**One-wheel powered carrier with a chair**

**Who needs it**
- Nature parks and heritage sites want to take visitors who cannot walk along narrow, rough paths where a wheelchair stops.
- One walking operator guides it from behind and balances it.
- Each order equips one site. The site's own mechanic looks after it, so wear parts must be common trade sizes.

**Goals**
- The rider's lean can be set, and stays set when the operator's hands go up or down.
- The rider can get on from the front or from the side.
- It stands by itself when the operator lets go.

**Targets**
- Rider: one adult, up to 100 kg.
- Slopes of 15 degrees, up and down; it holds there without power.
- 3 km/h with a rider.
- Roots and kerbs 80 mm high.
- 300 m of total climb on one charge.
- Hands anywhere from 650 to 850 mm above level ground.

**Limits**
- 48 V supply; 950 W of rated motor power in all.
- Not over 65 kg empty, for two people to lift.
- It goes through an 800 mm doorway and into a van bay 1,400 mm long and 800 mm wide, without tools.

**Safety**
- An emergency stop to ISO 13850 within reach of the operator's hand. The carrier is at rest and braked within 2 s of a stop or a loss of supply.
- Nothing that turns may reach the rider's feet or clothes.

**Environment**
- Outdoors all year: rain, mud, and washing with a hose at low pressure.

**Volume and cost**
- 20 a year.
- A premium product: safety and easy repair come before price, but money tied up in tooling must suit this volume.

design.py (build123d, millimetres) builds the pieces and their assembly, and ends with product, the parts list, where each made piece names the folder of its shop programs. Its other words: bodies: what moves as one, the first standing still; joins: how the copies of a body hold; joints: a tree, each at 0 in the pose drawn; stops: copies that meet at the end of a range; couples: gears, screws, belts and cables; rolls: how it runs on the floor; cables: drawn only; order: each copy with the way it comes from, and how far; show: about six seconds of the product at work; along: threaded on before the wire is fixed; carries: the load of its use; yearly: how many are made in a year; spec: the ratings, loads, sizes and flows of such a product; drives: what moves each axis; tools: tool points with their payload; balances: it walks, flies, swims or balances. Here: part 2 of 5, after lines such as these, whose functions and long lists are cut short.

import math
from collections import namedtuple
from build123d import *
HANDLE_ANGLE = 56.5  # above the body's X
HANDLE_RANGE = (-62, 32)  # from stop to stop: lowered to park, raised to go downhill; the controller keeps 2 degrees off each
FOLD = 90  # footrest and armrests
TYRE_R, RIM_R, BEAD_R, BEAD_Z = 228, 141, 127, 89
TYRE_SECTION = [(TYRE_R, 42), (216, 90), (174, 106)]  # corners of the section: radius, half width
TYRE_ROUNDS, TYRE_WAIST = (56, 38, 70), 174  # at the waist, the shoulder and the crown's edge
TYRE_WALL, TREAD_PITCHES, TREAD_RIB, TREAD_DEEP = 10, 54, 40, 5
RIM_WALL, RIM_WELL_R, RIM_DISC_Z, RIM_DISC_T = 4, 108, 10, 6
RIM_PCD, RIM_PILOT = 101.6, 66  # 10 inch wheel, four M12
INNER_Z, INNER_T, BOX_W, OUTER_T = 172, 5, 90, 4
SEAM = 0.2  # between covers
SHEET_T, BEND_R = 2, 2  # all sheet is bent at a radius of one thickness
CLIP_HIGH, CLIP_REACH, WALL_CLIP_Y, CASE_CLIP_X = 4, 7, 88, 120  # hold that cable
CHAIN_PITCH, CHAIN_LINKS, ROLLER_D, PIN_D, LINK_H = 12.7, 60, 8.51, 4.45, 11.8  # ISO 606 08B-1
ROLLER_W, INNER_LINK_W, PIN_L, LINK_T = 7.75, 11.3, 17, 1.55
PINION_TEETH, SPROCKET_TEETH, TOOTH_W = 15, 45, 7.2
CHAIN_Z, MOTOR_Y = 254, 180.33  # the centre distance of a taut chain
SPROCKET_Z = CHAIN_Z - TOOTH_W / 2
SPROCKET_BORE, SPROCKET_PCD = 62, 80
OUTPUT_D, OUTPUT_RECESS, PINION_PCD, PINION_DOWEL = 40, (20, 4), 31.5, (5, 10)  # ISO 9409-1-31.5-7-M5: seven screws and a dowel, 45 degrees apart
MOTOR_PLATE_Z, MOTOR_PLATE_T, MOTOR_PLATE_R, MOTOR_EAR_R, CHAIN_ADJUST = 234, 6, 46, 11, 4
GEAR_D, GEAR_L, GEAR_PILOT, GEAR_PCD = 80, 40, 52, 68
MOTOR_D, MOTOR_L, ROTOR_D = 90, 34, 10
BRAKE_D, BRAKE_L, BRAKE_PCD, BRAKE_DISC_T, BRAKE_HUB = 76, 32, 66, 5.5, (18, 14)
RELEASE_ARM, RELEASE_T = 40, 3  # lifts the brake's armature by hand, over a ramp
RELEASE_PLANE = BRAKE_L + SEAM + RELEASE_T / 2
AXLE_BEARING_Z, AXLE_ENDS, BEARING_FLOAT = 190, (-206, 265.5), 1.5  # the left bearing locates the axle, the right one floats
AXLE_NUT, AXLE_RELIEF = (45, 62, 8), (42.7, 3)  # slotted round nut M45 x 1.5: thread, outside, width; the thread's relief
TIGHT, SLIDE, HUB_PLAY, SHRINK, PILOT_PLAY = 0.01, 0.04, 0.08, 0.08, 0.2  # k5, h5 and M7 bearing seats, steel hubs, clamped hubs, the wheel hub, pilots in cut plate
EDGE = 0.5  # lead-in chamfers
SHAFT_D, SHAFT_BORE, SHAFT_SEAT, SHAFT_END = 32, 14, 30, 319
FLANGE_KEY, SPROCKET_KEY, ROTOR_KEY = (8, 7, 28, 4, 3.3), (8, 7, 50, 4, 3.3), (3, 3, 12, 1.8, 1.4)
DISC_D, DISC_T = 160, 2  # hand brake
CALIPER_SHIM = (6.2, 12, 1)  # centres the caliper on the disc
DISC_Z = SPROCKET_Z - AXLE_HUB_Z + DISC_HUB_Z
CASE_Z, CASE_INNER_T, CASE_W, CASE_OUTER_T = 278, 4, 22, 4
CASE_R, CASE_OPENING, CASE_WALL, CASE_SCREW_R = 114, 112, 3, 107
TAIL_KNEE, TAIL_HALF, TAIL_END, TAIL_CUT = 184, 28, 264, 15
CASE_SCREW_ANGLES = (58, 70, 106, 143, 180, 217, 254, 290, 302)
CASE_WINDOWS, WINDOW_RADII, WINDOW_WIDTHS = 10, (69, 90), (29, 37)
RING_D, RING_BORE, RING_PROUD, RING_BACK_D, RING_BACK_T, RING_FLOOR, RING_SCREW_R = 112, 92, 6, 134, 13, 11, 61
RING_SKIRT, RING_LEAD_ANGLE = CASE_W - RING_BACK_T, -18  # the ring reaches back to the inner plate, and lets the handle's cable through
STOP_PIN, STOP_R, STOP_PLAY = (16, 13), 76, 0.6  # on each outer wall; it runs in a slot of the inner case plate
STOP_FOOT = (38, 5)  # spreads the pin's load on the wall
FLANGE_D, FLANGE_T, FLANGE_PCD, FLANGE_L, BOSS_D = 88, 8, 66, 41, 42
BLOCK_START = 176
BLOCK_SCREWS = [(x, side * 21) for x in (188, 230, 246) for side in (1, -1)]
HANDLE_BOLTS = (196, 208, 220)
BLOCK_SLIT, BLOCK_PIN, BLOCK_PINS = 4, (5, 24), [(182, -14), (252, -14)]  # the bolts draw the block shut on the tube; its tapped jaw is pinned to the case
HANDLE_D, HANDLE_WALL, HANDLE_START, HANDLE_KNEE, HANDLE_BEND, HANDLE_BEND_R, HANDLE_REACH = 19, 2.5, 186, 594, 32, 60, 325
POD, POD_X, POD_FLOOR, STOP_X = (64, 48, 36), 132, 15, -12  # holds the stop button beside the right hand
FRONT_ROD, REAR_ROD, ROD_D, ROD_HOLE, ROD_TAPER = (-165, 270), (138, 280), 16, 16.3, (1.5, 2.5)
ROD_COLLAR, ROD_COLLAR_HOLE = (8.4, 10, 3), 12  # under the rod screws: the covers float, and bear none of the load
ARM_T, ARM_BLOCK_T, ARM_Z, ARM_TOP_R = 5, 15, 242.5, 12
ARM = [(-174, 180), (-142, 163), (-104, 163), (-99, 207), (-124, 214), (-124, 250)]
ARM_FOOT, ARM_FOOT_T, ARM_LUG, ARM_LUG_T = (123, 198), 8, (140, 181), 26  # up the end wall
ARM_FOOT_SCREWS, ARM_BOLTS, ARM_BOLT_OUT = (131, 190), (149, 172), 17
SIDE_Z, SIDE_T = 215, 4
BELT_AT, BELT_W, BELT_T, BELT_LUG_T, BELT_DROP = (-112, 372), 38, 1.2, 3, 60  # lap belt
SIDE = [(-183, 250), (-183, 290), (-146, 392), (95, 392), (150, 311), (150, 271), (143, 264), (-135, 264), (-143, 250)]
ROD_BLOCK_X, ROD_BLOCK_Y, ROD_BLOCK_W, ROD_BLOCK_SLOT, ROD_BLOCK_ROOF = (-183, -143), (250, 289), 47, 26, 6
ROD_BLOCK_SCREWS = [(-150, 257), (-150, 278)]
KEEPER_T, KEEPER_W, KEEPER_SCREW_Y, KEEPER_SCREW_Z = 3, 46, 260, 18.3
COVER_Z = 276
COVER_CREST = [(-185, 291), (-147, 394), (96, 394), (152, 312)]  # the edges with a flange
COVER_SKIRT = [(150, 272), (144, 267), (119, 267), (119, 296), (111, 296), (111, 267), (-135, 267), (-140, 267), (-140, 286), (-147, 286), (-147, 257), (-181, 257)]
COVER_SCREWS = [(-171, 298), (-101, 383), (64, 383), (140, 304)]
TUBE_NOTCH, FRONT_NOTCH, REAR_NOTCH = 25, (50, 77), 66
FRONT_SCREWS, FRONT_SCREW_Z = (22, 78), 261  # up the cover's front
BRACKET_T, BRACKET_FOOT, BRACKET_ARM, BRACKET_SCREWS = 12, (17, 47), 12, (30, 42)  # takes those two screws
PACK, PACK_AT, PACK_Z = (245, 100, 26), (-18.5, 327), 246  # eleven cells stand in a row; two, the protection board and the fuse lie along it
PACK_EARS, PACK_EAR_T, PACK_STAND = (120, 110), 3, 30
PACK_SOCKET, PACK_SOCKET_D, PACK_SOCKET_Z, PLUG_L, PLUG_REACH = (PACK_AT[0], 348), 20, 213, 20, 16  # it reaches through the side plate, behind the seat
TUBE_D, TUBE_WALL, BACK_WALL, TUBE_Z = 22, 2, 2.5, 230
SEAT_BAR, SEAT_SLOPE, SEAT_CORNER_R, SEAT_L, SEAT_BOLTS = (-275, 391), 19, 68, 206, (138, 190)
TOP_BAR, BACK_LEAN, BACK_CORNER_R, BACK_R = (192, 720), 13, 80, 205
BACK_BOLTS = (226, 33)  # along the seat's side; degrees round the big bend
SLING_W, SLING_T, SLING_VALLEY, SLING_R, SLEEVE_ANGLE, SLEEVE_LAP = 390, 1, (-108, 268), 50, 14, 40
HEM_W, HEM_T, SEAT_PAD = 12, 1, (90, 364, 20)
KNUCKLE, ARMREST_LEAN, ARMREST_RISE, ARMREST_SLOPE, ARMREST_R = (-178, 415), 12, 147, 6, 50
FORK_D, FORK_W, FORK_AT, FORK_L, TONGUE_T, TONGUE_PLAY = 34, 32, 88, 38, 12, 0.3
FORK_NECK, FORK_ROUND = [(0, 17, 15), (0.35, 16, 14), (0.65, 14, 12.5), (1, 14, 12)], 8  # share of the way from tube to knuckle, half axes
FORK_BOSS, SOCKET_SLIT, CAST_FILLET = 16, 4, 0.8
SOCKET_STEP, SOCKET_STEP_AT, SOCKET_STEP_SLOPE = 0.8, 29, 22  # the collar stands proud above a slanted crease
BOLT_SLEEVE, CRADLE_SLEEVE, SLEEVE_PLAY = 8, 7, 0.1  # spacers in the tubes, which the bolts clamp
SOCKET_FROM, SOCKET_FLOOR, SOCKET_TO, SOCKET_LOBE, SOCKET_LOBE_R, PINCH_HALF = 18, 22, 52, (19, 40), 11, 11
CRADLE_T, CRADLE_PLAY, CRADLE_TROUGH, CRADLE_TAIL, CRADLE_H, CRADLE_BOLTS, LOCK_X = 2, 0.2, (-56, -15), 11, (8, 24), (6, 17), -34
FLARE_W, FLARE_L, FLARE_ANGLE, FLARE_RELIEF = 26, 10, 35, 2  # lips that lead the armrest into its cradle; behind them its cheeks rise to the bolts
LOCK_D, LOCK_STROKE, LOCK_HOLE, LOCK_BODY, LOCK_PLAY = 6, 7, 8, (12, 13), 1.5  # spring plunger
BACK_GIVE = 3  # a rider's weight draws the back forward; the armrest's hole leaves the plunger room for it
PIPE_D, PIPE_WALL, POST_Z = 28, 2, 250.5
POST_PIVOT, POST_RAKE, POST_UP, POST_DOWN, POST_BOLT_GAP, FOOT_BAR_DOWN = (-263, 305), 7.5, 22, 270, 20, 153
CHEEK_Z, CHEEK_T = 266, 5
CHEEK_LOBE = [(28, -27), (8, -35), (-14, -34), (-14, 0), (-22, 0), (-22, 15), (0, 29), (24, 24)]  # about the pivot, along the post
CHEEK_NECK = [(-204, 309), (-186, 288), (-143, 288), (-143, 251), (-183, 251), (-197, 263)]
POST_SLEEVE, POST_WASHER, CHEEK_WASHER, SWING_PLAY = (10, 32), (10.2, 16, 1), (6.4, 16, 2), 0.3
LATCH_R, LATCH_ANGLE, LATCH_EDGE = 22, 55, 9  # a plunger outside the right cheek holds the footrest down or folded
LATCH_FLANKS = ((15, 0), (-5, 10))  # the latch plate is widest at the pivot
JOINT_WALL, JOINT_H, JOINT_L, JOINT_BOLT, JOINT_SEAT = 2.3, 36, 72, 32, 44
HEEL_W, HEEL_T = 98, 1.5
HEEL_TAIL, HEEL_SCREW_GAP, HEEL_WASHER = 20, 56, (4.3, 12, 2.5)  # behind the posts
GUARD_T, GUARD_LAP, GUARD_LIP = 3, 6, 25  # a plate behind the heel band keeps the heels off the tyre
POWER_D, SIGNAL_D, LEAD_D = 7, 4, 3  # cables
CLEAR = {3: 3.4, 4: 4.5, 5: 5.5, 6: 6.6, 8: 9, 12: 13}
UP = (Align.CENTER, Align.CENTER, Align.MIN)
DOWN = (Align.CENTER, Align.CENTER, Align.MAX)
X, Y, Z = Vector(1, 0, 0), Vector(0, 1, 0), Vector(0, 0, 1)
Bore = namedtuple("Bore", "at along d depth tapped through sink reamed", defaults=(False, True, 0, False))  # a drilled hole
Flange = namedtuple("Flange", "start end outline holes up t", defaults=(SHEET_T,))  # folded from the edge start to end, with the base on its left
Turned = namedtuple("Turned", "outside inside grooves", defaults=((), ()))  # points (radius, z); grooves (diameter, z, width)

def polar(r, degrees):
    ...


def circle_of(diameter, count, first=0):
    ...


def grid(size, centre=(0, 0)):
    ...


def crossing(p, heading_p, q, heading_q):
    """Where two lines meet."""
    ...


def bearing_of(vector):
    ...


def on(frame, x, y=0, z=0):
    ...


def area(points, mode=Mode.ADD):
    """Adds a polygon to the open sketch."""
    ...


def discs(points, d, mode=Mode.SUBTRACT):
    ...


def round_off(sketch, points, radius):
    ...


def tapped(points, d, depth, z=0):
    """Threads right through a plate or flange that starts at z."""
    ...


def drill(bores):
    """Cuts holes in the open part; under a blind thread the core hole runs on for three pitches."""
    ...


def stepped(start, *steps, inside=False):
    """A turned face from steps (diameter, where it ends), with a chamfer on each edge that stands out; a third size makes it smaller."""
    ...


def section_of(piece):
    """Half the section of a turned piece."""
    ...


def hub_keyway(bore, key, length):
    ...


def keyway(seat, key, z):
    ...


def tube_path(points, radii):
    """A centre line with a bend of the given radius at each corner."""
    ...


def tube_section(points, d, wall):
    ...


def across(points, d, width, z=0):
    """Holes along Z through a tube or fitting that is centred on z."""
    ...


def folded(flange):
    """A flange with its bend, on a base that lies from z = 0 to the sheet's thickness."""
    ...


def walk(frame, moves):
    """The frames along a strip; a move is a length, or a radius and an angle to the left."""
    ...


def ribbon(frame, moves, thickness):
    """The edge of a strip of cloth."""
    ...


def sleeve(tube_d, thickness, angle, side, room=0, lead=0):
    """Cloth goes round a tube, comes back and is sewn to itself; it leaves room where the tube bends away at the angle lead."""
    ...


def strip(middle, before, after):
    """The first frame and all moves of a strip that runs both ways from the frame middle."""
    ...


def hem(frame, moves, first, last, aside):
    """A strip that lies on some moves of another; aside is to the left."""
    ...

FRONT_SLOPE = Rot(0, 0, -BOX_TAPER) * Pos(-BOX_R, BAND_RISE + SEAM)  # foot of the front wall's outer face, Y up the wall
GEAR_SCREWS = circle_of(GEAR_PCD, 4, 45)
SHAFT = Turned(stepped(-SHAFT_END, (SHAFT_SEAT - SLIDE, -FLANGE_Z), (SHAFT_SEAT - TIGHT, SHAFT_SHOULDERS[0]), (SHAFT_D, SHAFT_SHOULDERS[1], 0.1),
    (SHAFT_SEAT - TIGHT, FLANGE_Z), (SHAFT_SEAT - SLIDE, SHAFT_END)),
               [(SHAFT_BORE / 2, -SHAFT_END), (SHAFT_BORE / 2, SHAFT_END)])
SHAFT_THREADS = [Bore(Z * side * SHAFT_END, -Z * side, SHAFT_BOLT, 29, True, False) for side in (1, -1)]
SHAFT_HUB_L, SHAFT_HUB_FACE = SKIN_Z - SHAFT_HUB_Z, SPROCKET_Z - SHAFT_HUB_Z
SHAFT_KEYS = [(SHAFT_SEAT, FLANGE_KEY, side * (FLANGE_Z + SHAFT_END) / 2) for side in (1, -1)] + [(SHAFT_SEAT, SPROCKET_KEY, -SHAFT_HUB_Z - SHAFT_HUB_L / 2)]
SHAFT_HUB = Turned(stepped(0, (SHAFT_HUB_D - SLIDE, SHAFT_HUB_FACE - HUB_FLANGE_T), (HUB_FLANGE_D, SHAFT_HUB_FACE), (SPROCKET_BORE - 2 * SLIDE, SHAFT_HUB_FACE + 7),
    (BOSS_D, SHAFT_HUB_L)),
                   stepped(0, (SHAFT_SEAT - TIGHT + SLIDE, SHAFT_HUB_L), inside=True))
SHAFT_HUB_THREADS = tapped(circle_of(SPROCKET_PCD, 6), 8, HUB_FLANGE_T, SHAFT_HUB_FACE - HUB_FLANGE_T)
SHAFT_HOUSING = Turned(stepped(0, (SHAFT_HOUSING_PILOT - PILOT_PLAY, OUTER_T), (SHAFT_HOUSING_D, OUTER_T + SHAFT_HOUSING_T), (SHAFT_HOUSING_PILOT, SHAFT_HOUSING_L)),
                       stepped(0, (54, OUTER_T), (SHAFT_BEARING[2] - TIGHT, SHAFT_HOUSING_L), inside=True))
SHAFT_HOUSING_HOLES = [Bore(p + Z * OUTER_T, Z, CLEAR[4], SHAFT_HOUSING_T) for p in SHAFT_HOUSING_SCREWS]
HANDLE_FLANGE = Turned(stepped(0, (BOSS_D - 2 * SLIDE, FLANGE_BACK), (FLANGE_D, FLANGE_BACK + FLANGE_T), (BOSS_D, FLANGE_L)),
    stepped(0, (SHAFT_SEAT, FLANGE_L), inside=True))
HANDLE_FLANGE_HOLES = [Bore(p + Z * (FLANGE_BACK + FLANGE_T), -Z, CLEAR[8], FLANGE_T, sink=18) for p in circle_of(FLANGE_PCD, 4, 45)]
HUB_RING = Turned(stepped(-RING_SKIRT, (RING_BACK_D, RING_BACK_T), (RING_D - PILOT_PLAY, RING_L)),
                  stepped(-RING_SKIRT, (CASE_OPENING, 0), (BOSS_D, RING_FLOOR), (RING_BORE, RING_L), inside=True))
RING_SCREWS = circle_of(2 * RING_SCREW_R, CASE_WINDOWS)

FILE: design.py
HUB_RING_HOLES = ([Bore(p + Z * RING_BACK_T, -Z, CLEAR[4], CASE_W) for p in RING_SCREWS] + tapped(circle_of(FLANGE_PCD, 4, 45), 8, RING_FLOOR)
                  + [Bore(polar(RING_BACK_D / 2, -RING_LEAD_ANGLE) - Z * RING_SKIRT / 2, polar(-1, -RING_LEAD_ANGLE), SIGNAL_D + 1, (RING_BACK_D - CASE_OPENING) / 2 + 1)])
END_STOP, END_STOP_THREAD = Turned(stepped(0, STOP_FOOT, STOP_PIN)), Bore(Z * 0, Z, 8, STOP_PIN[1], True)


def make_handle_shaft():
    with BuildPart() as shaft:
        revolve(section_of(SHAFT), Axis.Z)
        drill(SHAFT_THREADS)
        for seat, key, z in SHAFT_KEYS:
            extrude(keyway(seat, key, z), amount=key[1], mode=Mode.SUBTRACT)
    return shaft.part


def make_shaft_hub():
    with BuildPart() as hub:
        revolve(section_of(SHAFT_HUB), Axis.Z)
        hub_keyway(SHAFT_SEAT, SPROCKET_KEY, SHAFT_HUB_L)
        drill(SHAFT_HUB_THREADS)
    return hub.part


def make_shaft_housing():
    with BuildPart() as housing:
        revolve(section_of(SHAFT_HOUSING), Axis.Z)
        drill(SHAFT_HOUSING_HOLES)
    return housing.part


def make_handle_flange():
    with BuildPart() as flange:
        revolve(section_of(HANDLE_FLANGE), Axis.Z)
        hub_keyway(SHAFT_SEAT, FLANGE_KEY, FLANGE_L)
        drill(HANDLE_FLANGE_HOLES)
    return flange.part


def make_hub_ring():
    with BuildPart() as ring:
        revolve(section_of(HUB_RING), Axis.Z)
        drill(HUB_RING_HOLES)
    return ring.part


def make_stop_pin():
    with BuildPart() as pin:
        revolve(section_of(END_STOP), Axis.Z)
        drill([END_STOP_THREAD])
    return pin.part


# ---- Handle cases and handles; X runs along the handle
CASE_SCREWS = [polar(CASE_SCREW_R, a) for a in CASE_SCREW_ANGLES] + [Vector(BLOCK_START - 8, side * (TAIL_HALF + 1)) for side in (1, -1)]
PIN_HOLES = [Bore(Vector(p), Z, BLOCK_PIN[0], CASE_W) for p in BLOCK_PINS]
INNER_CASE_HOLES = (tapped(CASE_SCREWS + BLOCK_SCREWS + RING_SCREWS, 4, CASE_INNER_T) + tapped([(CASE_CLIP_X, -CLIP_REACH)], 3, CASE_INNER_T)
                    + [hole._replace(depth=CASE_INNER_T) for hole in PIN_HOLES])
BLOCK_HOLES = [Bore(Vector(p), Z, CLEAR[4], CASE_W) for p in BLOCK_SCREWS]
BLOCK_BORES = ([Bore(Vector(TAIL_END, 0, CASE_W / 2), -X, HANDLE_D + 0.1, TAIL_END - HANDLE_START, through=False),
    Bore(Vector(BLOCK_START, 0, CASE_W / 2), X, HANDLE_D - 2 * HANDLE_WALL, HANDLE_START - BLOCK_START + 1)]
               + [Bore(Vector(x, TAIL_HALF, CASE_W / 2), -Y, CLEAR[5], TAIL_HALF) for x in HANDLE_BOLTS]
                   + [Bore(Vector(x, -TAIL_HALF, CASE_W / 2), Y, 5, TAIL_HALF, True) for x in HANDLE_BOLTS])
GRIP_FRAME = Pos(HANDLE_KNEE, 0) * Rot(0, 0, -HANDLE_BEND)
HANDLE = [Vector(HANDLE_START, 0), Vector(HANDLE_KNEE, 0), on(GRIP_FRAME, HANDLE_REACH)]
HANDLE_HOLES = [Bore(Vector(x, HANDLE_D / 2), -Y, CLEAR[5], HANDLE_D) for x in HANDLE_BOLTS]
HANDLE_LEAD_HOLE = Bore(on(GRIP_FRAME, POD_X, HANDLE_D / 2), polar(1, -90 - HANDLE_BEND), 6, HANDLE_D / 2)  # in the right handle


def teardrop(inset=0):
    knee = Vector(TAIL_KNEE, TAIL_HALF)
    angle = bearing_of(knee) + math.degrees(math.acos(CASE_R / knee.length))
    tangent = polar(CASE_R - inset, angle)
    upper = [tangent, crossing(tangent, angle - 90, (0, TAIL_HALF - inset), 0), Vector(TAIL_END - TAIL_CUT, TAIL_HALF - inset),
        Vector(TAIL_END, TAIL_HALF - TAIL_CUT - inset)]
    lower = [Vector(p.X, -p.Y) for p in upper[::-1]]
    with BuildSketch() as drop:
        with BuildLine():
            Polyline(*upper, *lower)
            ThreePointArc(lower[-1], (inset - CASE_R, 0), tangent)
        make_face()
        round_off(drop, [upper[1], lower[-2]], 12 + inset)
        round_off(drop, upper[2:] + lower[:2], 6)
    return drop.sketch


def make_outer_case_plate():
    with BuildSketch() as window:
        area([(r, side * width / 2) for side in (1, -1) for r, width in list(zip(WINDOW_RADII, WINDOW_WIDTHS))[::side]])
        fillet(window.vertices(), 2)
    with BuildPart() as plate:
        with BuildSketch():
            add(teardrop())
            with PolarLocations(0, CASE_WINDOWS, 180 / CASE_WINDOWS):
                add(window.sketch, mode=Mode.SUBTRACT)
            discs([(0, 0)], RING_D)
            discs(RING_SCREWS + CASE_SCREWS + BLOCK_SCREWS, CLEAR[4])
        extrude(amount=CASE_OUTER_T, dir=Z)
    return plate.part


def make_inner_case_plate():
    """The ends of its slot are the handles' stops."""
    half = (HANDLE_RANGE[1] - HANDLE_RANGE[0]) / 2 - math.degrees(STOP_PLAY / 2 / STOP_R)
    with BuildLine() as swing:
        CenterArc((0, 0), STOP_R, 180 - half, 2 * half)
    with BuildPart() as plate:
        with BuildSketch():
            add(teardrop())
            discs([(0, 0)], CASE_OPENING)
            SlotArc(swing.edge(), STOP_PIN[0] + STOP_PLAY, mode=Mode.SUBTRACT)
        extrude(amount=CASE_INNER_T, dir=Z)
        drill(INNER_CASE_HOLES)
    return plate.part


def make_case_rim():
    outside, inside = teardrop(), teardrop(CASE_WALL)
    with BuildPart() as rim:
        with BuildSketch():
            add(outside)
            add(inside, mode=Mode.SUBTRACT)
            discs(CASE_SCREWS, 11, Mode.ADD)
            add(outside, mode=Mode.INTERSECT)
            with Locations((BLOCK_START - SEAM, 0)):
                Rectangle(TAIL_END, CASE_R, align=(Align.MIN, Align.CENTER), mode=Mode.SUBTRACT)
            discs(CASE_SCREWS, CLEAR[4])
        extrude(amount=CASE_W, dir=Z)
    return rim.part


def block_outline():
    upper = [(BLOCK_START, TAIL_HALF), (TAIL_END - TAIL_CUT, TAIL_HALF), (TAIL_END, TAIL_HALF - TAIL_CUT)]
    with BuildSketch() as outline:
        area(upper + [(x, -y) for x, y in upper[::-1]])
        round_off(outline, [(x, side * y) for x, y in upper[1:] for side in (1, -1)], 6)
    return outline.sketch


def make_handle_block():
    with BuildPart() as block:
        extrude(block_outline(), amount=CASE_W)
        drill(BLOCK_HOLES + PIN_HOLES + BLOCK_BORES)
        with Locations(((BLOCK_START + TAIL_END) / 2, 0, CASE_W)):
            Box(TAIL_END - BLOCK_START, BLOCK_SLIT, CASE_W, mode=Mode.SUBTRACT)
        with Locations(Plane((HANDLE_START, 0, CASE_W / 2), z_dir=-X)):  # the drill's point
            Cone(BLOCK_BORES[0].d / 2, 0, 0.3 * BLOCK_BORES[0].d, align=UP, mode=Mode.SUBTRACT)
    return block.part


def make_handle(right=False):
    with BuildPart() as handle:
        sweep(tube_section(HANDLE, HANDLE_D, HANDLE_WALL), tube_path(HANDLE, [HANDLE_BEND_R]))
        drill(HANDLE_HOLES + [HANDLE_LEAD_HOLE] * right)
    return handle.part


def make_right_handle():
    return make_handle(True)


# ---- Chair mounts
ARM_BOLT_POINTS = [on(FRONT_SLOPE, -ARM_BOLT_OUT, y) for y in ARM_BOLTS]
ARM_BLOCK_HOLES = [Bore(Vector(-ARM_BOLT_OUT, y), Z, CLEAR[6], ARM_BLOCK_T) for y in ARM_BOLTS] + [Bore(Vector(0, y, ARM_BLOCK_T / 2), -X, CLEAR[6], ARM_FOOT_T)
    for y in ARM_FOOT_SCREWS]
ROD_HALF = COVER_Z - (SHEET_T + ROD_COLLAR[2]) / 2
ROD = Turned([(ROD_D / 2 - tip * ROD_TAPER[0], end * (ROD_HALF - (1 - tip) * ROD_TAPER[1])) for end, tip in ((-1, 1), (-1, 0), (1, 0), (1, 1))])
ROD_THREADS = [Bore(Z * side * ROD_HALF, -Z * side, 8, 16, True, False) for side in (1, -1)]
ROD_BLOCK_HOLES = ([Bore(Vector(*FRONT_ROD, ROD_BLOCK_W / 2), -Z, ROD_HOLE, ROD_BLOCK_W)]
                   + [Bore(Vector(*p, side * ROD_BLOCK_W / 2), -Z * side, 5, (ROD_BLOCK_W - ROD_BLOCK_SLOT) / 2, True) for p in ROD_BLOCK_SCREWS for side in (1, -1)]
                   + [Bore(Vector(ROD_BLOCK_X[0], KEEPER_SCREW_Y, side * KEEPER_SCREW_Z), X, 5, 8, True, False) for side in (1, -1)])


def make_front_arm():
    with BuildPart() as arm:
        with BuildSketch() as outline:
            area([Vector(FRONT_ROD) + polar(ARM_TOP_R, 180), *ARM, Vector(FRONT_ROD) + polar(ARM_TOP_R, 55)])
            discs([FRONT_ROD], 2 * ARM_TOP_R, Mode.ADD)
            round_off(outline, ARM[:2], 24)
            round_off(outline, ARM[2:4], 3)
            round_off(outline, ARM[4:], 14)
            discs([FRONT_ROD], ROD_HOLE)
            discs(ARM_BOLT_POINTS, CLEAR[6])
        extrude(amount=ARM_T)
    return arm.part


def make_arm_block():
    with BuildPart() as block:
        with BuildSketch() as outline:
            area([(0, ARM_FOOT[0]), (0, ARM_FOOT[1]), (-ARM_FOOT_T, ARM_FOOT[1]), (-ARM_FOOT_T, ARM_LUG[1]), (-ARM_LUG_T, ARM_LUG[1]), (-ARM_LUG_T, ARM_LUG[0]),
                (-ARM_FOOT_T, ARM_LUG[0]), (-ARM_FOOT_T, ARM_FOOT[0])])
            fillet(outline.vertices().filter_by(lambda v: v.X < 0), 2)
        extrude(amount=ARM_BLOCK_T)
        drill(ARM_BLOCK_HOLES)
    return block.part


def make_cross_rod():
    with BuildPart() as rod:
        revolve(section_of(ROD), Axis.Z)
        drill(ROD_THREADS)
    return rod.part


def make_rod_block():
    """Straddles a pair of front arms, between the chair's side plate and the footrest's cheek."""
    with BuildPart() as block:
        with Locations((ROD_BLOCK_X[0], ROD_BLOCK_Y[0])):
            corner = (Align.MIN, Align.MIN, Align.CENTER)
            Box(ROD_BLOCK_X[1] - ROD_BLOCK_X[0], ROD_BLOCK_Y[1] - ROD_BLOCK_Y[0], ROD_BLOCK_W, align=corner)
            Box(ROD_BLOCK_X[1] - ROD_BLOCK_X[0], ROD_BLOCK_Y[1] - ROD_BLOCK_Y[0] - ROD_BLOCK_ROOF, ROD_BLOCK_SLOT, align=corner, mode=Mode.SUBTRACT)
        drill(ROD_BLOCK_HOLES)
    return block.part


def make_keeper():
    with BuildPart() as keeper:
        with BuildSketch():
            with Locations((0, sum(ROD_BLOCK_Y) / 2 - KEEPER_SCREW_Y)):
                RectangleRounded(KEEPER_W, ROD_BLOCK_Y[1] - ROD_BLOCK_Y[0] - 2, 3)
            discs([(side * KEEPER_SCREW_Z, 0) for side in (1, -1)], CLEAR[5])
        extrude(amount=KEEPER_T)
    return keeper.part


# ---- Chair
SEAT_SIDE = Pos(*SEAT_BAR) * Rot(0, 0, -SEAT_SLOPE)  # X runs down the seat's side
BACK_CORNER = crossing(SEAT_BAR, -SEAT_SLOPE, TOP_BAR, 90 + BACK_LEAN)
BACK_BEND_AT = (BACK_CORNER - Vector(SEAT_BAR)).length - BACK_R * math.tan(math.radians(90 + BACK_LEAN + SEAT_SLOPE) / 2)
SEAT_BOLT_POINTS = [on(SEAT_SIDE, x) for x in SEAT_BOLTS]
BACK_BOLT_POINTS = [on(SEAT_SIDE, BACK_BOLTS[0]), walk(SEAT_SIDE, [BACK_BEND_AT, (BACK_R, BACK_BOLTS[1])])[-1].position]
UPRIGHT = Pos(*KNUCKLE) * Rot(0, 0, ARMREST_LEAN)  # Y runs up the armrest's front leg
ARMREST_CORNER = on(UPRIGHT, 0, ARMREST_RISE)
CRADLE = Location(crossing(ARMREST_CORNER, ARMREST_SLOPE, TOP_BAR, 90 + BACK_LEAN)) * Rot(0, 0, ARMREST_SLOPE)
CRADLE_BOLT_POINTS = [polar(y, 90 + BACK_LEAN - ARMREST_SLOPE) for y in CRADLE_BOLTS]
CRADLE_W = TUBE_D + CRADLE_PLAY + 2 * CRADLE_T
FLARE_X = (CRADLE_TROUGH[0], CRADLE_TROUGH[0] + FLARE_W)
CRADLE_CHEEK = [(CRADLE_TROUGH[0], 0), (CRADLE_TAIL, 0), (CRADLE_TAIL - 3, CRADLE_H[1]), (-CRADLE_TAIL, CRADLE_H[1]), (FLARE_X[1] + FLARE_RELIEF, CRADLE_H[0] - FLARE_RELIEF),
                (FLARE_X[1], CRADLE_H[0] - FLARE_RELIEF), (FLARE_X[1], CRADLE_H[0]), (CRADLE_TROUGH[0], CRADLE_H[0])]
CRADLE_HOLES = across(CRADLE_BOLT_POINTS, CLEAR[5], CRADLE_W) + across([(LOCK_X, 0)], LOCK_HOLE, CRADLE_W)


def bow(*side):
    return [Vector(p) + Z * TUBE_Z for p in side] + [Vector(p) - Z * TUBE_Z for p in side[::-1]]


def through_both(points, d):
    return [Bore(p + Z * side * (TUBE_Z + TUBE_D / 2), -Z * side, d, TUBE_D) for side in (1, -1) for p in points]


SEAT_BOW, SEAT_BOW_RADII = bow(on(SEAT_SIDE, SEAT_L), SEAT_BAR), [SEAT_CORNER_R] * 2
SEAT_BOW_HOLES = through_both(SEAT_BOLT_POINTS + [on(SEAT_SIDE, FORK_AT)], BOLT_SLEEVE + SLEEVE_PLAY)
BACK_BOW, BACK_BOW_RADII = bow(on(SEAT_SIDE, SEAT_L + 1), BACK_CORNER, TOP_BAR), [BACK_R, BACK_CORNER_R, BACK_CORNER_R, BACK_R]
BACK_BOW_HOLES = through_both(BACK_BOLT_POINTS, BOLT_SLEEVE + SLEEVE_PLAY) + through_both([on(CRADLE, *p) for p in CRADLE_BOLT_POINTS], CRADLE_SLEEVE + SLEEVE_PLAY)
ARMREST = [on(UPRIGHT, 0, SOCKET_FLOOR), ARMREST_CORNER, on(CRADLE, CRADLE_TROUGH[1] - 2)]
ARMREST_HOLES = across([on(CRADLE, LOCK_X - BACK_GIVE / 2)], LOCK_D + LOCK_PLAY + BACK_GIVE, TUBE_D)
PACK_POSTS = grid(PACK_EARS, PACK_AT)
SIDE_THREADS = tapped(PACK_POSTS + COVER_SCREWS, 4, SIDE_T)
COVER_FRONT = Pos(*COVER_CREST[0]) * Rot(0, 0, bearing_of(Vector(COVER_CREST[1]) - Vector(COVER_CREST[0])))  # X runs up the cover's front
BRACKET_POINTS = [on(COVER_FRONT, x, -SHEET_T - BRACKET_T / 2) for x in BRACKET_SCREWS]


def make_side_plate():
    with BuildPart() as plate:
        with BuildSketch() as outline:
            area(SIDE)
            fillet(outline.vertices(), 3)
            discs([FRONT_ROD, REAR_ROD], ROD_HOLE)
            discs(SEAT_BOLT_POINTS + BACK_BOLT_POINTS + [BELT_AT], CLEAR[6])
            discs(ROD_BLOCK_SCREWS, CLEAR[5])
            discs(BRACKET_POINTS, CLEAR[4])
            discs([PACK_SOCKET], PACK_SOCKET_D + 2)
        extrude(amount=SIDE_T)
        drill(SIDE_THREADS)
    return plate.part


def make_seat_bow():
    with BuildPart() as tube:
        sweep(tube_section(SEAT_BOW, TUBE_D, TUBE_WALL), tube_path(SEAT_BOW, SEAT_BOW_RADII))
        drill(SEAT_BOW_HOLES)
    return tube.part


def make_back_bow():
    with BuildPart() as tube:
        sweep(tube_section(BACK_BOW, TUBE_D, BACK_WALL), tube_path(BACK_BOW, BACK_BOW_RADII))
        drill(BACK_BOW_HOLES)
    return tube.part


def make_armrest():
    with BuildPart() as tube:
        sweep(tube_section(ARMREST, TUBE_D, TUBE_WALL), tube_path(ARMREST, [ARMREST_R]))
        drill(ARMREST_HOLES)
    return tube.part


FORK_SEAT = UPRIGHT.inverse() * SEAT_SIDE * Pos(FORK_AT, 0)  # X runs along the tube
FORK_WAY = on(FORK_SEAT, 1) - FORK_SEAT.position
KNUCKLE_BORE = Bore(Z * (FORK_D / 2 + 1), -Z, BOLT_SLEEVE, FORK_D + 2, reamed=True)
FORK_HOLES = ([Bore(on(FORK_SEAT, FORK_L / 2), -FORK_WAY, TUBE_D + 0.2, FORK_L)] + [KNUCKLE_BORE]
              + across([FORK_SEAT.position], BOLT_SLEEVE + SLEEVE_PLAY, FORK_D + 2 * EDGE))
PINCH_BOLT = Vector(SOCKET_LOBE) + X * 2
SOCKET_HOLES = [KNUCKLE_BORE] + across([PINCH_BOLT], CLEAR[5], 2 * PINCH_HALF)


def fork_slot():
    with BuildPart() as slot:
        with BuildSketch(Plane.YZ):
            with Locations((-FORK_D / 2, 0)):
                RectangleRounded(2 * FORK_D, TONGUE_T + 2 * TONGUE_PLAY, CAST_FILLET, align=(Align.MIN, Align.CENTER))
        extrude(amount=0.75 * FORK_D, both=True)
    return slot.part


def fork_casting():
    """Sits on the seat's side tube. The folded armrest lies on its neck. The origin is the knuckle."""
    r, neck = FORK_D / 2, -FORK_SEAT.position
    with BuildPart() as fork:
        for share, *half_axes in FORK_NECK:
            with BuildSketch(Plane(neck * (share - 1), x_dir=neck.cross(Z), z_dir=neck)):
                Ellipse(*half_axes)
        loft()
        knuckle = Cylinder(r, FORK_W, mode=Mode.PRIVATE)
        add(knuckle.fillet(FORK_ROUND, knuckle.edges().filter_by(GeomType.CIRCLE)))
        with Locations(Plane(FORK_SEAT.position, z_dir=FORK_WAY)):
            Cylinder(r, FORK_L)
        with Locations(FORK_SEAT.position):  # seats for the bolt and its nut
            Cylinder(FORK_BOSS / 2, FORK_D + 2 * EDGE)
        with Locations((-r - EDGE, -r)):
            Box(r, r, FORK_W, align=(Align.MAX, Align.MIN, Align.CENTER), mode=Mode.SUBTRACT)
        add(fork_slot(), mode=Mode.SUBTRACT)
    return fork.part


def make_armrest_fork():
    with BuildPart() as fork:
        add(fork_casting())
        drill(FORK_HOLES)
    return fork.part


def socket_hollow():
    """The bore for the armrest, and the slit."""
    with BuildPart() as hollow:
        with Locations(Plane((0, SOCKET_FLOOR), z_dir=Y)):
            Cylinder((TUBE_D + SLEEVE_PLAY) / 2, SOCKET_TO, align=UP)
        with Locations((0, SOCKET_FLOOR + 2)):
            Box(FORK_D, SOCKET_TO - 2, SOCKET_SLIT, align=(Align.MIN, Align.MIN, Align.CENTER))
    return hollow.part


def socket_casting():
    """A tongue for the fork, and a slit collar that grips the armrest."""
    r = FORK_D / 2
    with BuildPart() as socket:
        with Locations(Plane((0, SOCKET_FROM), x_dir=X, z_dir=Y)):
            Cylinder(r + SOCKET_STEP, SOCKET_TO - SOCKET_FROM, align=UP)
        fillet(socket.edges().filter_by(GeomType.CIRCLE).group_by(Axis.Y)[-1], 2)
        split(bisect_by=Plane((0, SOCKET_STEP_AT), z_dir=polar(1, 90 + SOCKET_STEP_SLOPE)))
        with Locations(Plane((0, SOCKET_FROM), x_dir=X, z_dir=Y)):
            Cylinder(r, SOCKET_LOBE[1] - SOCKET_FROM, align=UP)
        fillet(socket.edges().filter_by(GeomType.ELLIPSE).sort_by(SortBy.LENGTH)[0], EDGE)
        with BuildSketch():
            Circle(r - 2)
            Rectangle(2 * r - 4, SOCKET_FLOOR, align=(Align.CENTER, Align.MIN))
        extrude(amount=TONGUE_T / 2, both=True)
        fillet(socket.edges().filter_by(Axis.X).filter_by_position(Axis.Y, SOCKET_FROM, SOCKET_FROM), CAST_FILLET)
        with BuildSketch():
            SlotCenterPoint(Vector(SOCKET_LOBE) / 2 + Y * SOCKET_LOBE[1] / 2, SOCKET_LOBE, 2 * SOCKET_LOBE_R)
        extrude(amount=PINCH_HALF, both=True)
        add(socket_hollow(), mode=Mode.SUBTRACT)
    return socket.part


def make_armrest_socket():
    with BuildPart() as socket:
        add(socket_casting())
        drill(SOCKET_HOLES)
    return socket.part


def make_cradle():
    lips = [ribbon(Pos(CRADLE_H[0], side * (CRADLE_W - CRADLE_T) / 2), [(1.5 * CRADLE_T, side * FLARE_ANGLE), FLARE_L], CRADLE_T) for side in (1, -1)]
    with BuildPart() as cradle:
        with BuildSketch(Plane.YZ.offset(CRADLE_TROUGH[0])):
            Circle(CRADLE_W / 2)
            Circle(CRADLE_W / 2 - CRADLE_T, mode=Mode.SUBTRACT)
            Rectangle(CRADLE_W, 2 * CRADLE_W, align=(Align.MIN, Align.CENTER), mode=Mode.SUBTRACT)
        extrude(amount=CRADLE_TROUGH[1] - CRADLE_TROUGH[0])
        with BuildSketch(Plane.XY.offset(CRADLE_W / 2 - CRADLE_T), Plane.XY.offset(-CRADLE_W / 2)):
            area(CRADLE_CHEEK)
        extrude(amount=CRADLE_T)
        for lip in lips:
            extrude(Plane.YZ.offset(FLARE_X[0]) * lip, amount=FLARE_X[1] - FLARE_X[0], dir=X)
        drill(CRADLE_HOLES)
    return cradle.part


def sling_strip():
    """From the valley the canvas runs under the seat's bar and over the top bar."""
    r, valley = (TUBE_D + SLING_T) / 2, Vector(SLING_VALLEY)
    runs = [Vector(bar) - valley for bar in (SEAT_BAR, TOP_BAR)]
    front, back = [bearing_of(run) + math.degrees(math.asin(r / run.length)) for run in runs]
    turn = back - front + 180
    reach = SLING_R * math.tan(math.radians(turn / 2))
    lengths = [math.sqrt(run.length ** 2 - r ** 2) - reach for run in runs]
    rooms = [bend - TUBE_D / 2 - math.sqrt((bend - TUBE_D / 2) ** 2 - (SLING_W / 2 - TUBE_Z + bend) ** 2) for bend in (SEAT_CORNER_R, BACK_CORNER_R)]
    loops = [sleeve(TUBE_D, SLING_T, SLEEVE_ANGLE, -1, room, lead) for room, lead in zip(rooms, (180 - SEAT_SLOPE - front, 90 + BACK_LEAN - back))]
    return strip(Location(valley + polar(reach, back)) * Rot(0, 0, back), [(SLING_R, -turn), lengths[0], *loops[0]], [lengths[1], *loops[1]])


def make_sling():
    """Each lap is sewn down with four rows of stitches."""
    with BuildPart() as sling:
        extrude(ribbon(*sling_strip(), SLING_T), amount=SLING_W / 2, both=True)
    return sling.part


def seat_hem_strip():
    """Round the seat's bar and under the valley."""
    return hem(*sling_strip(), 2, 8, -(SLING_T + HEM_T) / 2)


def back_hem_strip():
    """From the valley up the back and over the top bar."""
    return hem(*sling_strip(), 7, -2, (SLING_T + HEM_T) / 2)


def make_hem(frame, moves):
    """A tape that is sewn along a cut edge."""
    with BuildPart() as tape:
        extrude(ribbon(frame, moves, HEM_T), amount=HEM_W / 2, both=True)
    return tape.part


def make_seat_hem():
    return make_hem(*seat_hem_strip())


def make_back_hem():
    return make_hem(*back_hem_strip())


def make_seat_pad():
    """Foil-faced foam under the thighs."""
    with BuildPart() as pad:
        with BuildSketch():
            RectangleRounded(*SEAT_PAD[:2], 10)
        extrude(amount=SEAT_PAD[2])
    return pad.part


# ---- Upper covers; the left one's outer face is on top
COVER_DEEP = COVER_Z - SIDE_Z - SIDE_T - SEAM - BEND_R - SHEET_T


def cover_fold_lines():
    """Corners of the flat face along the crest."""
    crest = [Vector(p) for p in COVER_CREST]
    headings = [bearing_of(b - a) for a, b in zip(crest, crest[1:])]
    feet = [a + polar(BEND_R + SHEET_T, h - 90) for a, h in zip(crest, headings)]
    return [feet[0], *[crossing(feet[k], headings[k], feet[k + 1], headings[k + 1]) for k in (0, 1)], crest[-1] + polar(BEND_R + SHEET_T, headings[-1] - 90)]


def cover_flanges(side):
    """Front, top and rear; the seat's tube passes through notches."""
    corners, flanges, deep, cut = cover_fold_lines(), [], COVER_DEEP, COVER_DEEP - TUBE_NOTCH
    for k, (a, b) in enumerate(zip(corners, corners[1:])):
        length = (b - a).length
        free_edge = [[(length, deep), (FRONT_NOTCH[1], deep), (FRONT_NOTCH[1], cut), (FRONT_NOTCH[0], cut), (FRONT_NOTCH[0], deep)], [(length, deep)],
            [(length, cut), (REAR_NOTCH, cut), (REAR_NOTCH, deep)]][k]
        holes = [(CLEAR[4], [(length - s, COVER_Z - BEND_R - SHEET_T - FRONT_SCREW_Z) for s in FRONT_SCREWS])] * (k == 0)
        flanges.append(Flange(b, a, [(length - s, d) for s, d in [(0, 0), (length, 0), *free_edge, (0, deep)]], holes, -side))
    return flanges


def cover_base():
    with BuildSketch() as base:
        area(cover_fold_lines() + COVER_SKIRT)
        round_off(base, COVER_SKIRT, 2)
        discs(COVER_SCREWS, CLEAR[4])
        discs([FRONT_ROD, REAR_ROD], ROD_COLLAR_HOLE)
    return base.sketch


def make_left_cover():
    with BuildPart() as cover:
        extrude(cover_base(), amount=SHEET_T)
        add([folded(flange) for flange in cover_flanges(1)])
    return cover.part


def make_right_cover():
    left = make_left_cover()
    with BuildPart() as cover:
        add(mirror(left, Plane.XY.offset(SHEET_T / 2), mode=Mode.PRIVATE))
    return cover.part


BRACKET_HIGH = FRONT_SCREW_Z - SIDE_Z - SIDE_T
BRACKET_THREADS = (tapped([(x, BRACKET_HIGH) for x in FRONT_SCREWS], 4, BRACKET_T)
                   + [Bore(Vector(x, 0, BRACKET_T / 2), Y, 4, 9.5, True, False) for x in BRACKET_SCREWS])


def make_cover_bracket():
    """Stands on the side plate and reaches over the seat's tube."""
    (start, end), tip = BRACKET_FOOT, FRONT_SCREWS[1] + BRACKET_ARM / 2
    low, high = BRACKET_HIGH - BRACKET_ARM / 2, BRACKET_HIGH + BRACKET_ARM / 2
    with BuildPart() as bracket:
        with BuildSketch() as outline:
            area([(start, 0), (end, 0), (end, low), (tip, low), (tip, high), (start, high)])
            fillet(outline.vertices(), 2)
        extrude(amount=BRACKET_T)
        drill(BRACKET_THREADS)
    return bracket.part


# ---- Footrest
POST = Pos(*POST_PIVOT) * Rot(0, 0, POST_RAKE)  # Y runs up the post
POST_BOLTS = [(0, 0), (0, -POST_BOLT_GAP)]
HEEL_MIDDLE = HEEL_W / 2 - POST_DOWN
HEEL_SCREWS = [Vector(PIPE_D / 2, HEEL_MIDDLE + side * HEEL_SCREW_GAP / 2) for side in (1, -1)]  # from behind, through band and post into the guard
LATCH = polar(LATCH_R, LATCH_ANGLE)
POST_HOLES = [Bore(Vector(*p, PIPE_D / 2), -Z, d, depth) for d, depth in ((POST_SLEEVE[0] + SLEEVE_PLAY, PIPE_D / 2), (6.1, PIPE_D)) for p in POST_BOLTS]
POST_HOLES += [Bore(p, -X, CLEAR[4], PIPE_D) for p in HEEL_SCREWS]
POST_SLEEVE_Z = POST_Z - math.sqrt((PIPE_D / 2 - PIPE_WALL) ** 2 - (POST_SLEEVE[0] / 2) ** 2)  # it stands on the far wall of the pipe
FOOT_BAR_L = 2 * (POST_Z - JOINT_SEAT)

def make_cheek(latch=False):
    """The post swings on its upper sleeve; the lower one runs in an open slot, whose ends are the stops."""
    lobe = [on(POST, *p) for p in CHEEK_LOBE]
    with BuildLine() as swing:
        short = math.degrees(SWING_PLAY / 2 / POST_BOLT_GAP)
        CenterArc(POST_PIVOT, POST_BOLT_GAP, POST_RAKE - 90 - short, 2 * short - FOLD)
    with BuildPart() as cheek:
        with BuildSketch() as outline:
            area(lobe + CHEEK_NECK)
            round_off(outline, lobe[:3] + [lobe[5], CHEEK_NECK[0], CHEEK_NECK[-1]], 8)
            round_off(outline, lobe[6:], 16)
            round_off(outline, CHEEK_NECK[1:5], 3)
            SlotArc(swing.edge(), POST_SLEEVE[0] + SWING_PLAY, mode=Mode.SUBTRACT)
            discs([POST_PIVOT], POST_SLEEVE[0] + SWING_PLAY)
            discs([FRONT_ROD], ROD_HOLE)
            discs(ROD_BLOCK_SCREWS, CLEAR[5])
            if latch:
                discs([on(POST, *LATCH.rotate(Axis.Z, turn)) for turn in (0, -FOLD)], LOCK_D + 2 * SWING_PLAY)
        extrude(amount=CHEEK_T)
    return cheek.part


def make_latch_cheek():
    return make_cheek(True)


def make_latch_plate():
    """Both bolts of the right post clamp it to their sleeves; the plunger is welded in."""
    with BuildPart() as plate:
        with BuildSketch():
            area([POST_BOLTS[1], LATCH_FLANKS[0], LATCH, LATCH_FLANKS[1]])
            offset(amount=LATCH_EDGE)
            discs(POST_BOLTS, CHEEK_WASHER[0])
            discs([LATCH], LOCK_HOLE)
        extrude(amount=CHEEK_WASHER[2])
    return plate.part


def make_post():
    ends = [Y * POST_UP, -Y * POST_DOWN]
    with BuildPart() as post:
        extrude(tube_section(ends, PIPE_D, PIPE_WALL), amount=POST_UP + POST_DOWN)
        drill(POST_HOLES)
    return post.part


def make_foot_bar():
    with BuildPart() as bar:
        extrude(tube_section([(0, 0, 0), Z], PIPE_D, PIPE_WALL), amount=FOOT_BAR_L / 2, both=True)
    return bar.part


GUARD_BASE = (2 * (POST_Z + GUARD_LAP), HEEL_W - 2 * GUARD_T)
GUARD_TOP, GUARD_LIP_L = GUARD_BASE[1] / 2 - GUARD_T, 2 * POST_Z - PIPE_D - 4
GUARD_FLANGES = [Flange((GUARD_LIP_L / 2, GUARD_TOP), (-GUARD_LIP_L / 2, GUARD_TOP),
                        [(0, 0), (GUARD_LIP_L, 0), (GUARD_LIP_L, GUARD_LIP - 2 * GUARD_T), (0, GUARD_LIP - 2 * GUARD_T)], [], 1, GUARD_T)]
GUARD_THREADS = tapped(grid((2 * POST_Z, HEEL_SCREW_GAP)), 4, GUARD_T)


def guard_base():
    with BuildSketch() as base:
        with Locations((0, -GUARD_T)):
            RectangleRounded(*GUARD_BASE, 3)
    return base.sketch


def make_heel_guard():
    """Lies on the front of both posts; a lip turns back between them."""
    with BuildPart() as guard:
        extrude(guard_base(), amount=GUARD_T)
        add([folded(flange) for flange in GUARD_FLANGES])
        drill(GUARD_THREADS)
    return guard.part


def heel_strip():
    """Over the guard and round each post."""
    corner = PIPE_D / 2 - GUARD_LAP
    ends = [[(corner + HEEL_T / 2, side * 90), GUARD_LAP + GUARD_T, ((PIPE_D + HEEL_T) / 2, side * 90), HEEL_TAIL] for side in (-1, 1)]
    return strip(Pos(-GUARD_BASE[0] / 2, -(PIPE_D + HEEL_T) / 2 - GUARD_T), ends[0], [GUARD_BASE[0], *ends[1]])


def make_heel_band():
    with BuildPart() as band:
        extrude(ribbon(*heel_strip(), HEEL_T), amount=HEEL_W / 2, both=True)
        drill([Bore(Vector(hole.at.X, 0, hole.at.Y), Y, CLEAR[4], PIPE_D) for hole in GUARD_THREADS])
    return band.part


def heel_hem_strip():
    return hem(*heel_strip(), 0, None, -(HEEL_T + HEM_T) / 2)


def make_heel_hem():
    return make_hem(*heel_hem_strip())


# ---- Bought: wheel
def tyre_face(inset):
    """From bead to bead over the crown."""
    half = [(BEAD_R, BEAD_Z - inset), (RIM_R, BEAD_Z - inset)] + [(r - inset * (r > TYRE_WAIST), z - inset)
        for r, z in TYRE_SECTION[:0:-1]] + [(TYRE_R - inset, TYRE_SECTION[0][1])]
    points = [(r, -z) for r, z in half] + half[::-1]
    with BuildSketch() as face:
        area(points)
        for corner, radius in zip(half[2:], TYRE_ROUNDS):
            fillet(face.vertices().filter_by(lambda v: math.dist((v.X, abs(v.Y)), corner) < 1e-6), radius - inset)
    return face.sketch


def make_tyre():
    """Two ribs of curved blocks between slanted shoulder grooves."""
    with BuildSketch() as sipe:
        area([(1, 1), (12, 6), (26, 6), (TREAD_RIB - 1, -1), (TREAD_RIB - 1, 2), (26, 8.5), (12, 8.5), (1, 4)])
    with BuildSketch() as slant:
        area([(-26, 1), (14, -27), (28, -29), (28, -26), (15, -24), (-26, 5)])
    crown = Plane((TYRE_R + 1, 0, 0), x_dir=Z, z_dir=X)
    shoulder = Plane((TYRE_R - 1, 0, TREAD_RIB + 27), x_dir=Z.rotate(Axis.Y, -16), z_dir=X.rotate(Axis.Y, -16))
    grooves = [extrude(crown * sipe.sketch, amount=TREAD_DEEP + 0.5, dir=-X), extrude(shoulder * slant.sketch, amount=TREAD_DEEP + 6, dir=-shoulder.z_dir)]
    with BuildPart() as tyre:
        with BuildSketch(Plane.XZ):
            add(tyre_face(0))
            add(tyre_face(TYRE_WALL), mode=Mode.SUBTRACT)
            for z, wide, deep in ((0, 3, TREAD_DEEP), (TREAD_RIB / 2, 1.5, 2), (TREAD_RIB, 3.5, TREAD_DEEP + 1)):
                with Locations(*{(TYRE_R - deep, side * z) for side in (1, -1)}):
                    Rectangle(2 * TREAD_DEEP, wide, align=(Align.MIN, Align.CENTER), mode=Mode.SUBTRACT)
        revolve(axis=Axis.Z)
        with PolarLocations(0, TREAD_PITCHES):
            add([Rot(turn, 0, 0) * groove for groove in grooves for turn in (0, 180)], mode=Mode.SUBTRACT)
    return tyre.part


def make_rim():
    bed = [(RIM_R, BEAD_Z), (BEAD_R, BEAD_Z), (BEAD_R, 64), (RIM_WELL_R, 42)]
    barrel = [(RIM_WELL_R - RIM_WALL, 44), (BEAD_R - RIM_WALL, 66), (BEAD_R - RIM_WALL, BEAD_Z + RIM_WALL), (RIM_R - 6, BEAD_Z + RIM_WALL), (RIM_R - 4, BEAD_Z + 8),
        (RIM_R, BEAD_Z + 8)]
    disc = [(RIM_PILOT / 2, RIM_DISC_Z), (76, RIM_DISC_Z), (84, RIM_DISC_Z + 8), (RIM_WELL_R - 1, RIM_DISC_Z + 12)]
    with BuildPart() as rim:
        with BuildSketch(Plane.XZ) as half:
            area(bed + [(r, -z) for r, z in (barrel + bed)[::-1]] + barrel)
            round_off(half, [(r, side * z) for r, z in barrel[2:] for side in (1, -1)], 1.5)
            area(disc + [(r, z + RIM_DISC_T) for r, z in disc[::-1]])
        revolve(axis=Axis.Z)
        drill([Bore(p + Z * RIM_DISC_Z, Z, CLEAR[12], RIM_DISC_T) for p in circle_of(RIM_PCD, 4, 45)])
        with Locations(Plane((RIM_WELL_R + 8, 0, 54), z_dir=(-1, 0, 1))):  # valve
            Cylinder(6, 14, align=UP)
            Cylinder(4, 34, align=UP)
    return rim.part


# ---- Bought: drives
def pitch_radius(teeth):
    return CHAIN_PITCH / 2 / math.sin(math.pi / teeth)


CHAIN_SLOPE = math.asin((pitch_radius(PINION_TEETH) - pitch_radius(SPROCKET_TEETH)) / MOTOR_Y)
CHAIN_RUN = MOTOR_Y * math.cos(CHAIN_SLOPE) / CHAIN_PITCH
PINION_PHASE = -math.degrees(CHAIN_SLOPE)  # where a roller lies
SPROCKET_PHASE = PINION_PHASE + CHAIN_RUN * 360 / SPROCKET_TEETH - HANDLE_ANGLE


def chain_links():
    """Where each link lies, clockwise from the pinion."""
    r1, r2, wrap = pitch_radius(PINION_TEETH), pitch_radius(SPROCKET_TEETH), SPROCKET_TEETH * (0.5 - CHAIN_SLOPE / math.pi)
    pins = []
    for s in range(CHAIN_LINKS):
        if s < CHAIN_RUN:
            pins.append(Y * MOTOR_Y + polar(r1, PINION_PHASE) + polar(s * CHAIN_PITCH, PINION_PHASE - 90))
        elif s < CHAIN_RUN + wrap:
            pins.append(polar(r2, PINION_PHASE - (s - CHAIN_RUN) * 360 / SPROCKET_TEETH))
        elif s < 2 * CHAIN_RUN + wrap:
            pins.append(polar(r2, 180 - PINION_PHASE) + polar((s - CHAIN_RUN - wrap) * CHAIN_PITCH, 90 - PINION_PHASE))
        else:
            pins.append(Y * MOTOR_Y + polar(r1, 180 - PINION_PHASE - (s - 2 * CHAIN_RUN - wrap) * 360 / PINION_TEETH))
    return [Location((p + q) / 2, (0, 0, bearing_of(q - p))) for p, q in zip(pins, pins[1:] + pins[:1])]


def make_chain():
    with BuildPart() as chain:
        for k, (low, high) in enumerate([(ROLLER_W / 2, INNER_LINK_W / 2), (INNER_LINK_W / 2 + 0.05, INNER_LINK_W / 2 + 0.05 + LINK_T)]):
            with BuildSketch(Plane.XY.offset(low), Plane.XY.offset(-high)):
                with Locations(*chain_links()[k::2]):
                    SlotCenterToCenter(CHAIN_PITCH, LINK_H)
            extrude(amount=high - low)
        with Locations(*[link * Pos(side * CHAIN_PITCH / 2, 0) for link in chain_links()[::2] for side in (1, -1)]):
            Cylinder(ROLLER_D / 2, ROLLER_W)
            Cylinder(PIN_D / 2, PIN_L)
    return chain.part


def toothed(teeth, phase=0):
    r, seat = pitch_radius(teeth), 0.505 * ROLLER_D
    with BuildSketch() as gap:
        discs([(r, 0)], 2 * seat, Mode.ADD)
        area([Vector(r, 0) + polar(seat, side * (110 + 45 / teeth)) + polar(reach, side * (20 + 45 / teeth)) for side, reach in ((1, 0), (1, 5), (-1, 5), (-1, 0))])
    with BuildSketch() as wheel:
        Circle(r + 2.5)
        with PolarLocations(0, teeth, phase):
            add(gap.sketch, mode=Mode.SUBTRACT)
    return wheel.sketch


def make_sprocket():
    with BuildPart() as sprocket:
        with BuildSketch():
            add(toothed(SPROCKET_TEETH, SPROCKET_PHASE))
            discs([(0, 0)], SPROCKET_BORE)
            discs(circle_of(SPROCKET_PCD, 6), CLEAR[8])
            discs(circle_of(132, 9), 26)
        extrude(amount=TOOTH_W / 2, both=True)
    return sprocket.part


DOWEL_AT, *PINION_SCREWS = circle_of(PINION_PCD, 8)
DOWEL_HOLE = (PINION_DOWEL[0] + TIGHT, PINION_DOWEL[1] / 2 + SEAM)


def make_pinion():
    with BuildPart() as pinion:
        with BuildSketch():
            add(toothed(PINION_TEETH))
            discs(PINION_SCREWS, CLEAR[5])
        extrude(amount=TOOTH_W)
        Cylinder((OUTPUT_RECESS[0] - SLIDE) / 2, OUTPUT_RECESS[1] - 1, align=DOWN)
        chamfer(pinion.edges().group_by(Axis.Z)[0], EDGE)
        drill([Bore(DOWEL_AT, Z, *DOWEL_HOLE)])
    return pinion.part


OUTPUT_FACE = SPROCKET_Z - MOTOR_PLATE_Z
GEARBOX_THREADS = [Bore(p, -Z, 6, 12, True) for p in GEAR_SCREWS]
OUTPUT_THREADS = [Bore(p + Z * OUTPUT_FACE, -Z, 5, 12, True) for p in PINION_SCREWS]
BRAKE_SCREWS = circle_of(BRAKE_PCD, 3, 90)
MOTOR_BACK = -GEAR_L - MOTOR_L
MOTOR_THREADS = [Bore(p + Z * MOTOR_BACK, Z, 4, 10, True) for p in BRAKE_SCREWS]


def make_gearbox(d):
    """The gear motor's pieces share one origin, on the face that is bolted on."""
    with BuildPart() as case:
        revolve(section_of(Turned(stepped(-GEAR_L, (MOTOR_D, 6 - GEAR_L), (d, -6), (GEAR_D, 0), (GEAR_PILOT, MOTOR_PLATE_T)),
            stepped(-GEAR_L, (ROTOR_D + 0.1, -GEAR_L / 2), (OUTPUT_D + 0.1, MOTOR_PLATE_T), inside=True))), Axis.Z)
        drill(GEARBOX_THREADS)
    return case.part


def make_gear_output():
    with BuildPart() as output:
        revolve(section_of(Turned(stepped(0.1 - GEAR_L / 2, (OUTPUT_D, OUTPUT_FACE)))), Axis.Z)
        drill(OUTPUT_THREADS + [Bore(Z * OUTPUT_FACE, -Z, *OUTPUT_RECESS), Bore(DOWEL_AT + Z * OUTPUT_FACE, -Z, *DOWEL_HOLE)])
    return output.part


def make_motor():
    with BuildPart() as motor:
        revolve(section_of(Turned(stepped(MOTOR_BACK, (MOTOR_D, MOTOR_BACK + 6), (MOTOR_D - 2, -GEAR_L - 6), (MOTOR_D, -GEAR_L)),
                                  stepped(MOTOR_BACK, (ROTOR_D + 0.1, MOTOR_BACK + 6), (57, -GEAR_L - 5), (ROTOR_D + 0.1, -GEAR_L), inside=True))), Axis.Z)
        drill(MOTOR_THREADS)
    return motor.part


ROTOR_KEY_Z = MOTOR_BACK - BRAKE_HUB[1] / 2 - 1


def make_rotor():
    with BuildPart() as rotor:
        revolve(section_of(Turned(stepped(MOTOR_BACK - BRAKE_HUB[1] - 3, (ROTOR_D, MOTOR_BACK + 6.2), (56, -GEAR_L - 5.2), (ROTOR_D, -GEAR_L / 2 - 0.4)))), Axis.Z)
        extrude(keyway(ROTOR_D, ROTOR_KEY, ROTOR_KEY_Z), amount=ROTOR_KEY[1], mode=Mode.SUBTRACT)
    return rotor.part


def make_brake_body():
    """Coil body and armature plate on three sleeves."""
    with BuildPart() as body:
        revolve(section_of(Turned(stepped(BRAKE_DISC_T, (BRAKE_D - 1, BRAKE_DISC_T + 4), (BRAKE_D, BRAKE_L)),
            stepped(BRAKE_DISC_T, (BRAKE_HUB[0] + 4, BRAKE_L - 8), (BRAKE_HUB[0] + 0.1, BRAKE_L), inside=True))), Axis.Z)
        with Locations(*BRAKE_SCREWS):
            Cylinder(3.5, BRAKE_DISC_T, align=UP)
        drill([Bore(p, Z, 4.3, BRAKE_L) for p in BRAKE_SCREWS])
    return body.part


def make_brake_rotor():
    with BuildPart() as rotor:
        Cylinder(BRAKE_PCD / 2 - 5, BRAKE_DISC_T, align=UP)
        Cylinder(BRAKE_HUB[0] / 2, BRAKE_HUB[1], align=UP)
        Cylinder(ROTOR_D / 2, BRAKE_HUB[1], align=UP, mode=Mode.SUBTRACT)
        hub_keyway(ROTOR_D, ROTOR_KEY, BRAKE_HUB[1])
    return rotor.part


def make_release_arm():
    """Turns in the brake's bore."""
    with BuildPart() as arm:
        revolve(section_of(Turned(stepped(BRAKE_L - 10, (BRAKE_HUB[0] + 3, BRAKE_L - 8.1), (BRAKE_HUB[0], RELEASE_PLANE)))), Axis.Z)
        with BuildSketch(Plane.XY.offset(RELEASE_PLANE)):
            Circle(BRAKE_HUB[0] / 2 + 4)
            SlotCenterPoint((0, -RELEASE_ARM / 2), (0, -RELEASE_ARM), 10)
        extrude(amount=RELEASE_T / 2, both=True)
    return arm.part


def make_bearing_ring(size, outer):
    bore, middle, outside, width = size
    with BuildPart() as ring:
        revolve(section_of(Turned(stepped(0, (outside if outer else middle, width)), stepped(0, (middle + 0.1 if outer else bore, width), inside=True))), Axis.Z)
    return ring.part


def make_key(key):
    with BuildPart() as bar:
        with BuildSketch():
            SlotOverall(key[2], key[0])
        extrude(amount=key[1])
    return bar.part


def make_circlip(groove, thickness, width):
    """width is negative for a ring in a bore."""
    with BuildPart() as clip:
        with BuildSketch():
            Circle(max(groove / 2, groove / 2 + width))
            Circle(min(groove / 2, groove / 2 + width), mode=Mode.SUBTRACT)
            Rectangle(4 if width > 0 else 18, groove, align=(Align.CENTER, Align.MAX), mode=Mode.SUBTRACT)
        extrude(amount=thickness)
    return clip.part


def make_axle_nut():
    bore, outside, width = AXLE_NUT
    with BuildPart() as nut:
        revolve(section_of(Turned(stepped(0, (outside, width)), [(bore / 2, 0), (bore / 2, width)])), Axis.Z)
        with PolarLocations(outside / 2, 4):
            Box(5, 6, width, align=UP, mode=Mode.SUBTRACT)
    return nut.part


WAVE_SPRING = (71, 79, 0.5, 4)  # bore, outside, strip, free height


def make_wave_spring():
    """Behind the floating bearing, which it presses on."""
    bore, outside, strip_t, _ = WAVE_SPRING
    rise, quarter = (BEARING_FLOAT + SEAM - strip_t) / 2, outside / 8
    slope = 2 * math.atan(rise / quarter)
    r, turn = quarter / math.sin(slope), math.degrees(slope)
    waves = [[(r, side * k * turn) for k in (1, -2, 2)] for side in (-1, 1)]
    with BuildPart() as spring:
        extrude(Plane.XZ * ribbon(*strip(Pos(0, strip_t / 2), *waves), strip_t), amount=outside, both=True)
        Cylinder(outside / 2, outside, mode=Mode.INTERSECT)
        Cylinder(bore / 2, outside, mode=Mode.SUBTRACT)
    return spring.part


def make_brake_disc():
    with BuildPart() as disc:
        with BuildSketch():
            Circle(DISC_D / 2)
            discs([(0, 0)], SPROCKET_BORE)
            discs(circle_of(SPROCKET_PCD, 6), CLEAR[8])
            discs(circle_of(DISC_D - 46, 12, 15), 13)
        extrude(amount=DISC_T)
    return disc.part


CALIPER_Z = CALIPER_SHIM[2] - INNER_Z
CALIPER_GAP = DISC_Z - CALIPER_Z  # from its foot to the disc
PAD_X, PAD_D, ARM_PLANE = DISC_D / 2 - 7, 14, CALIPER_GAP + 17
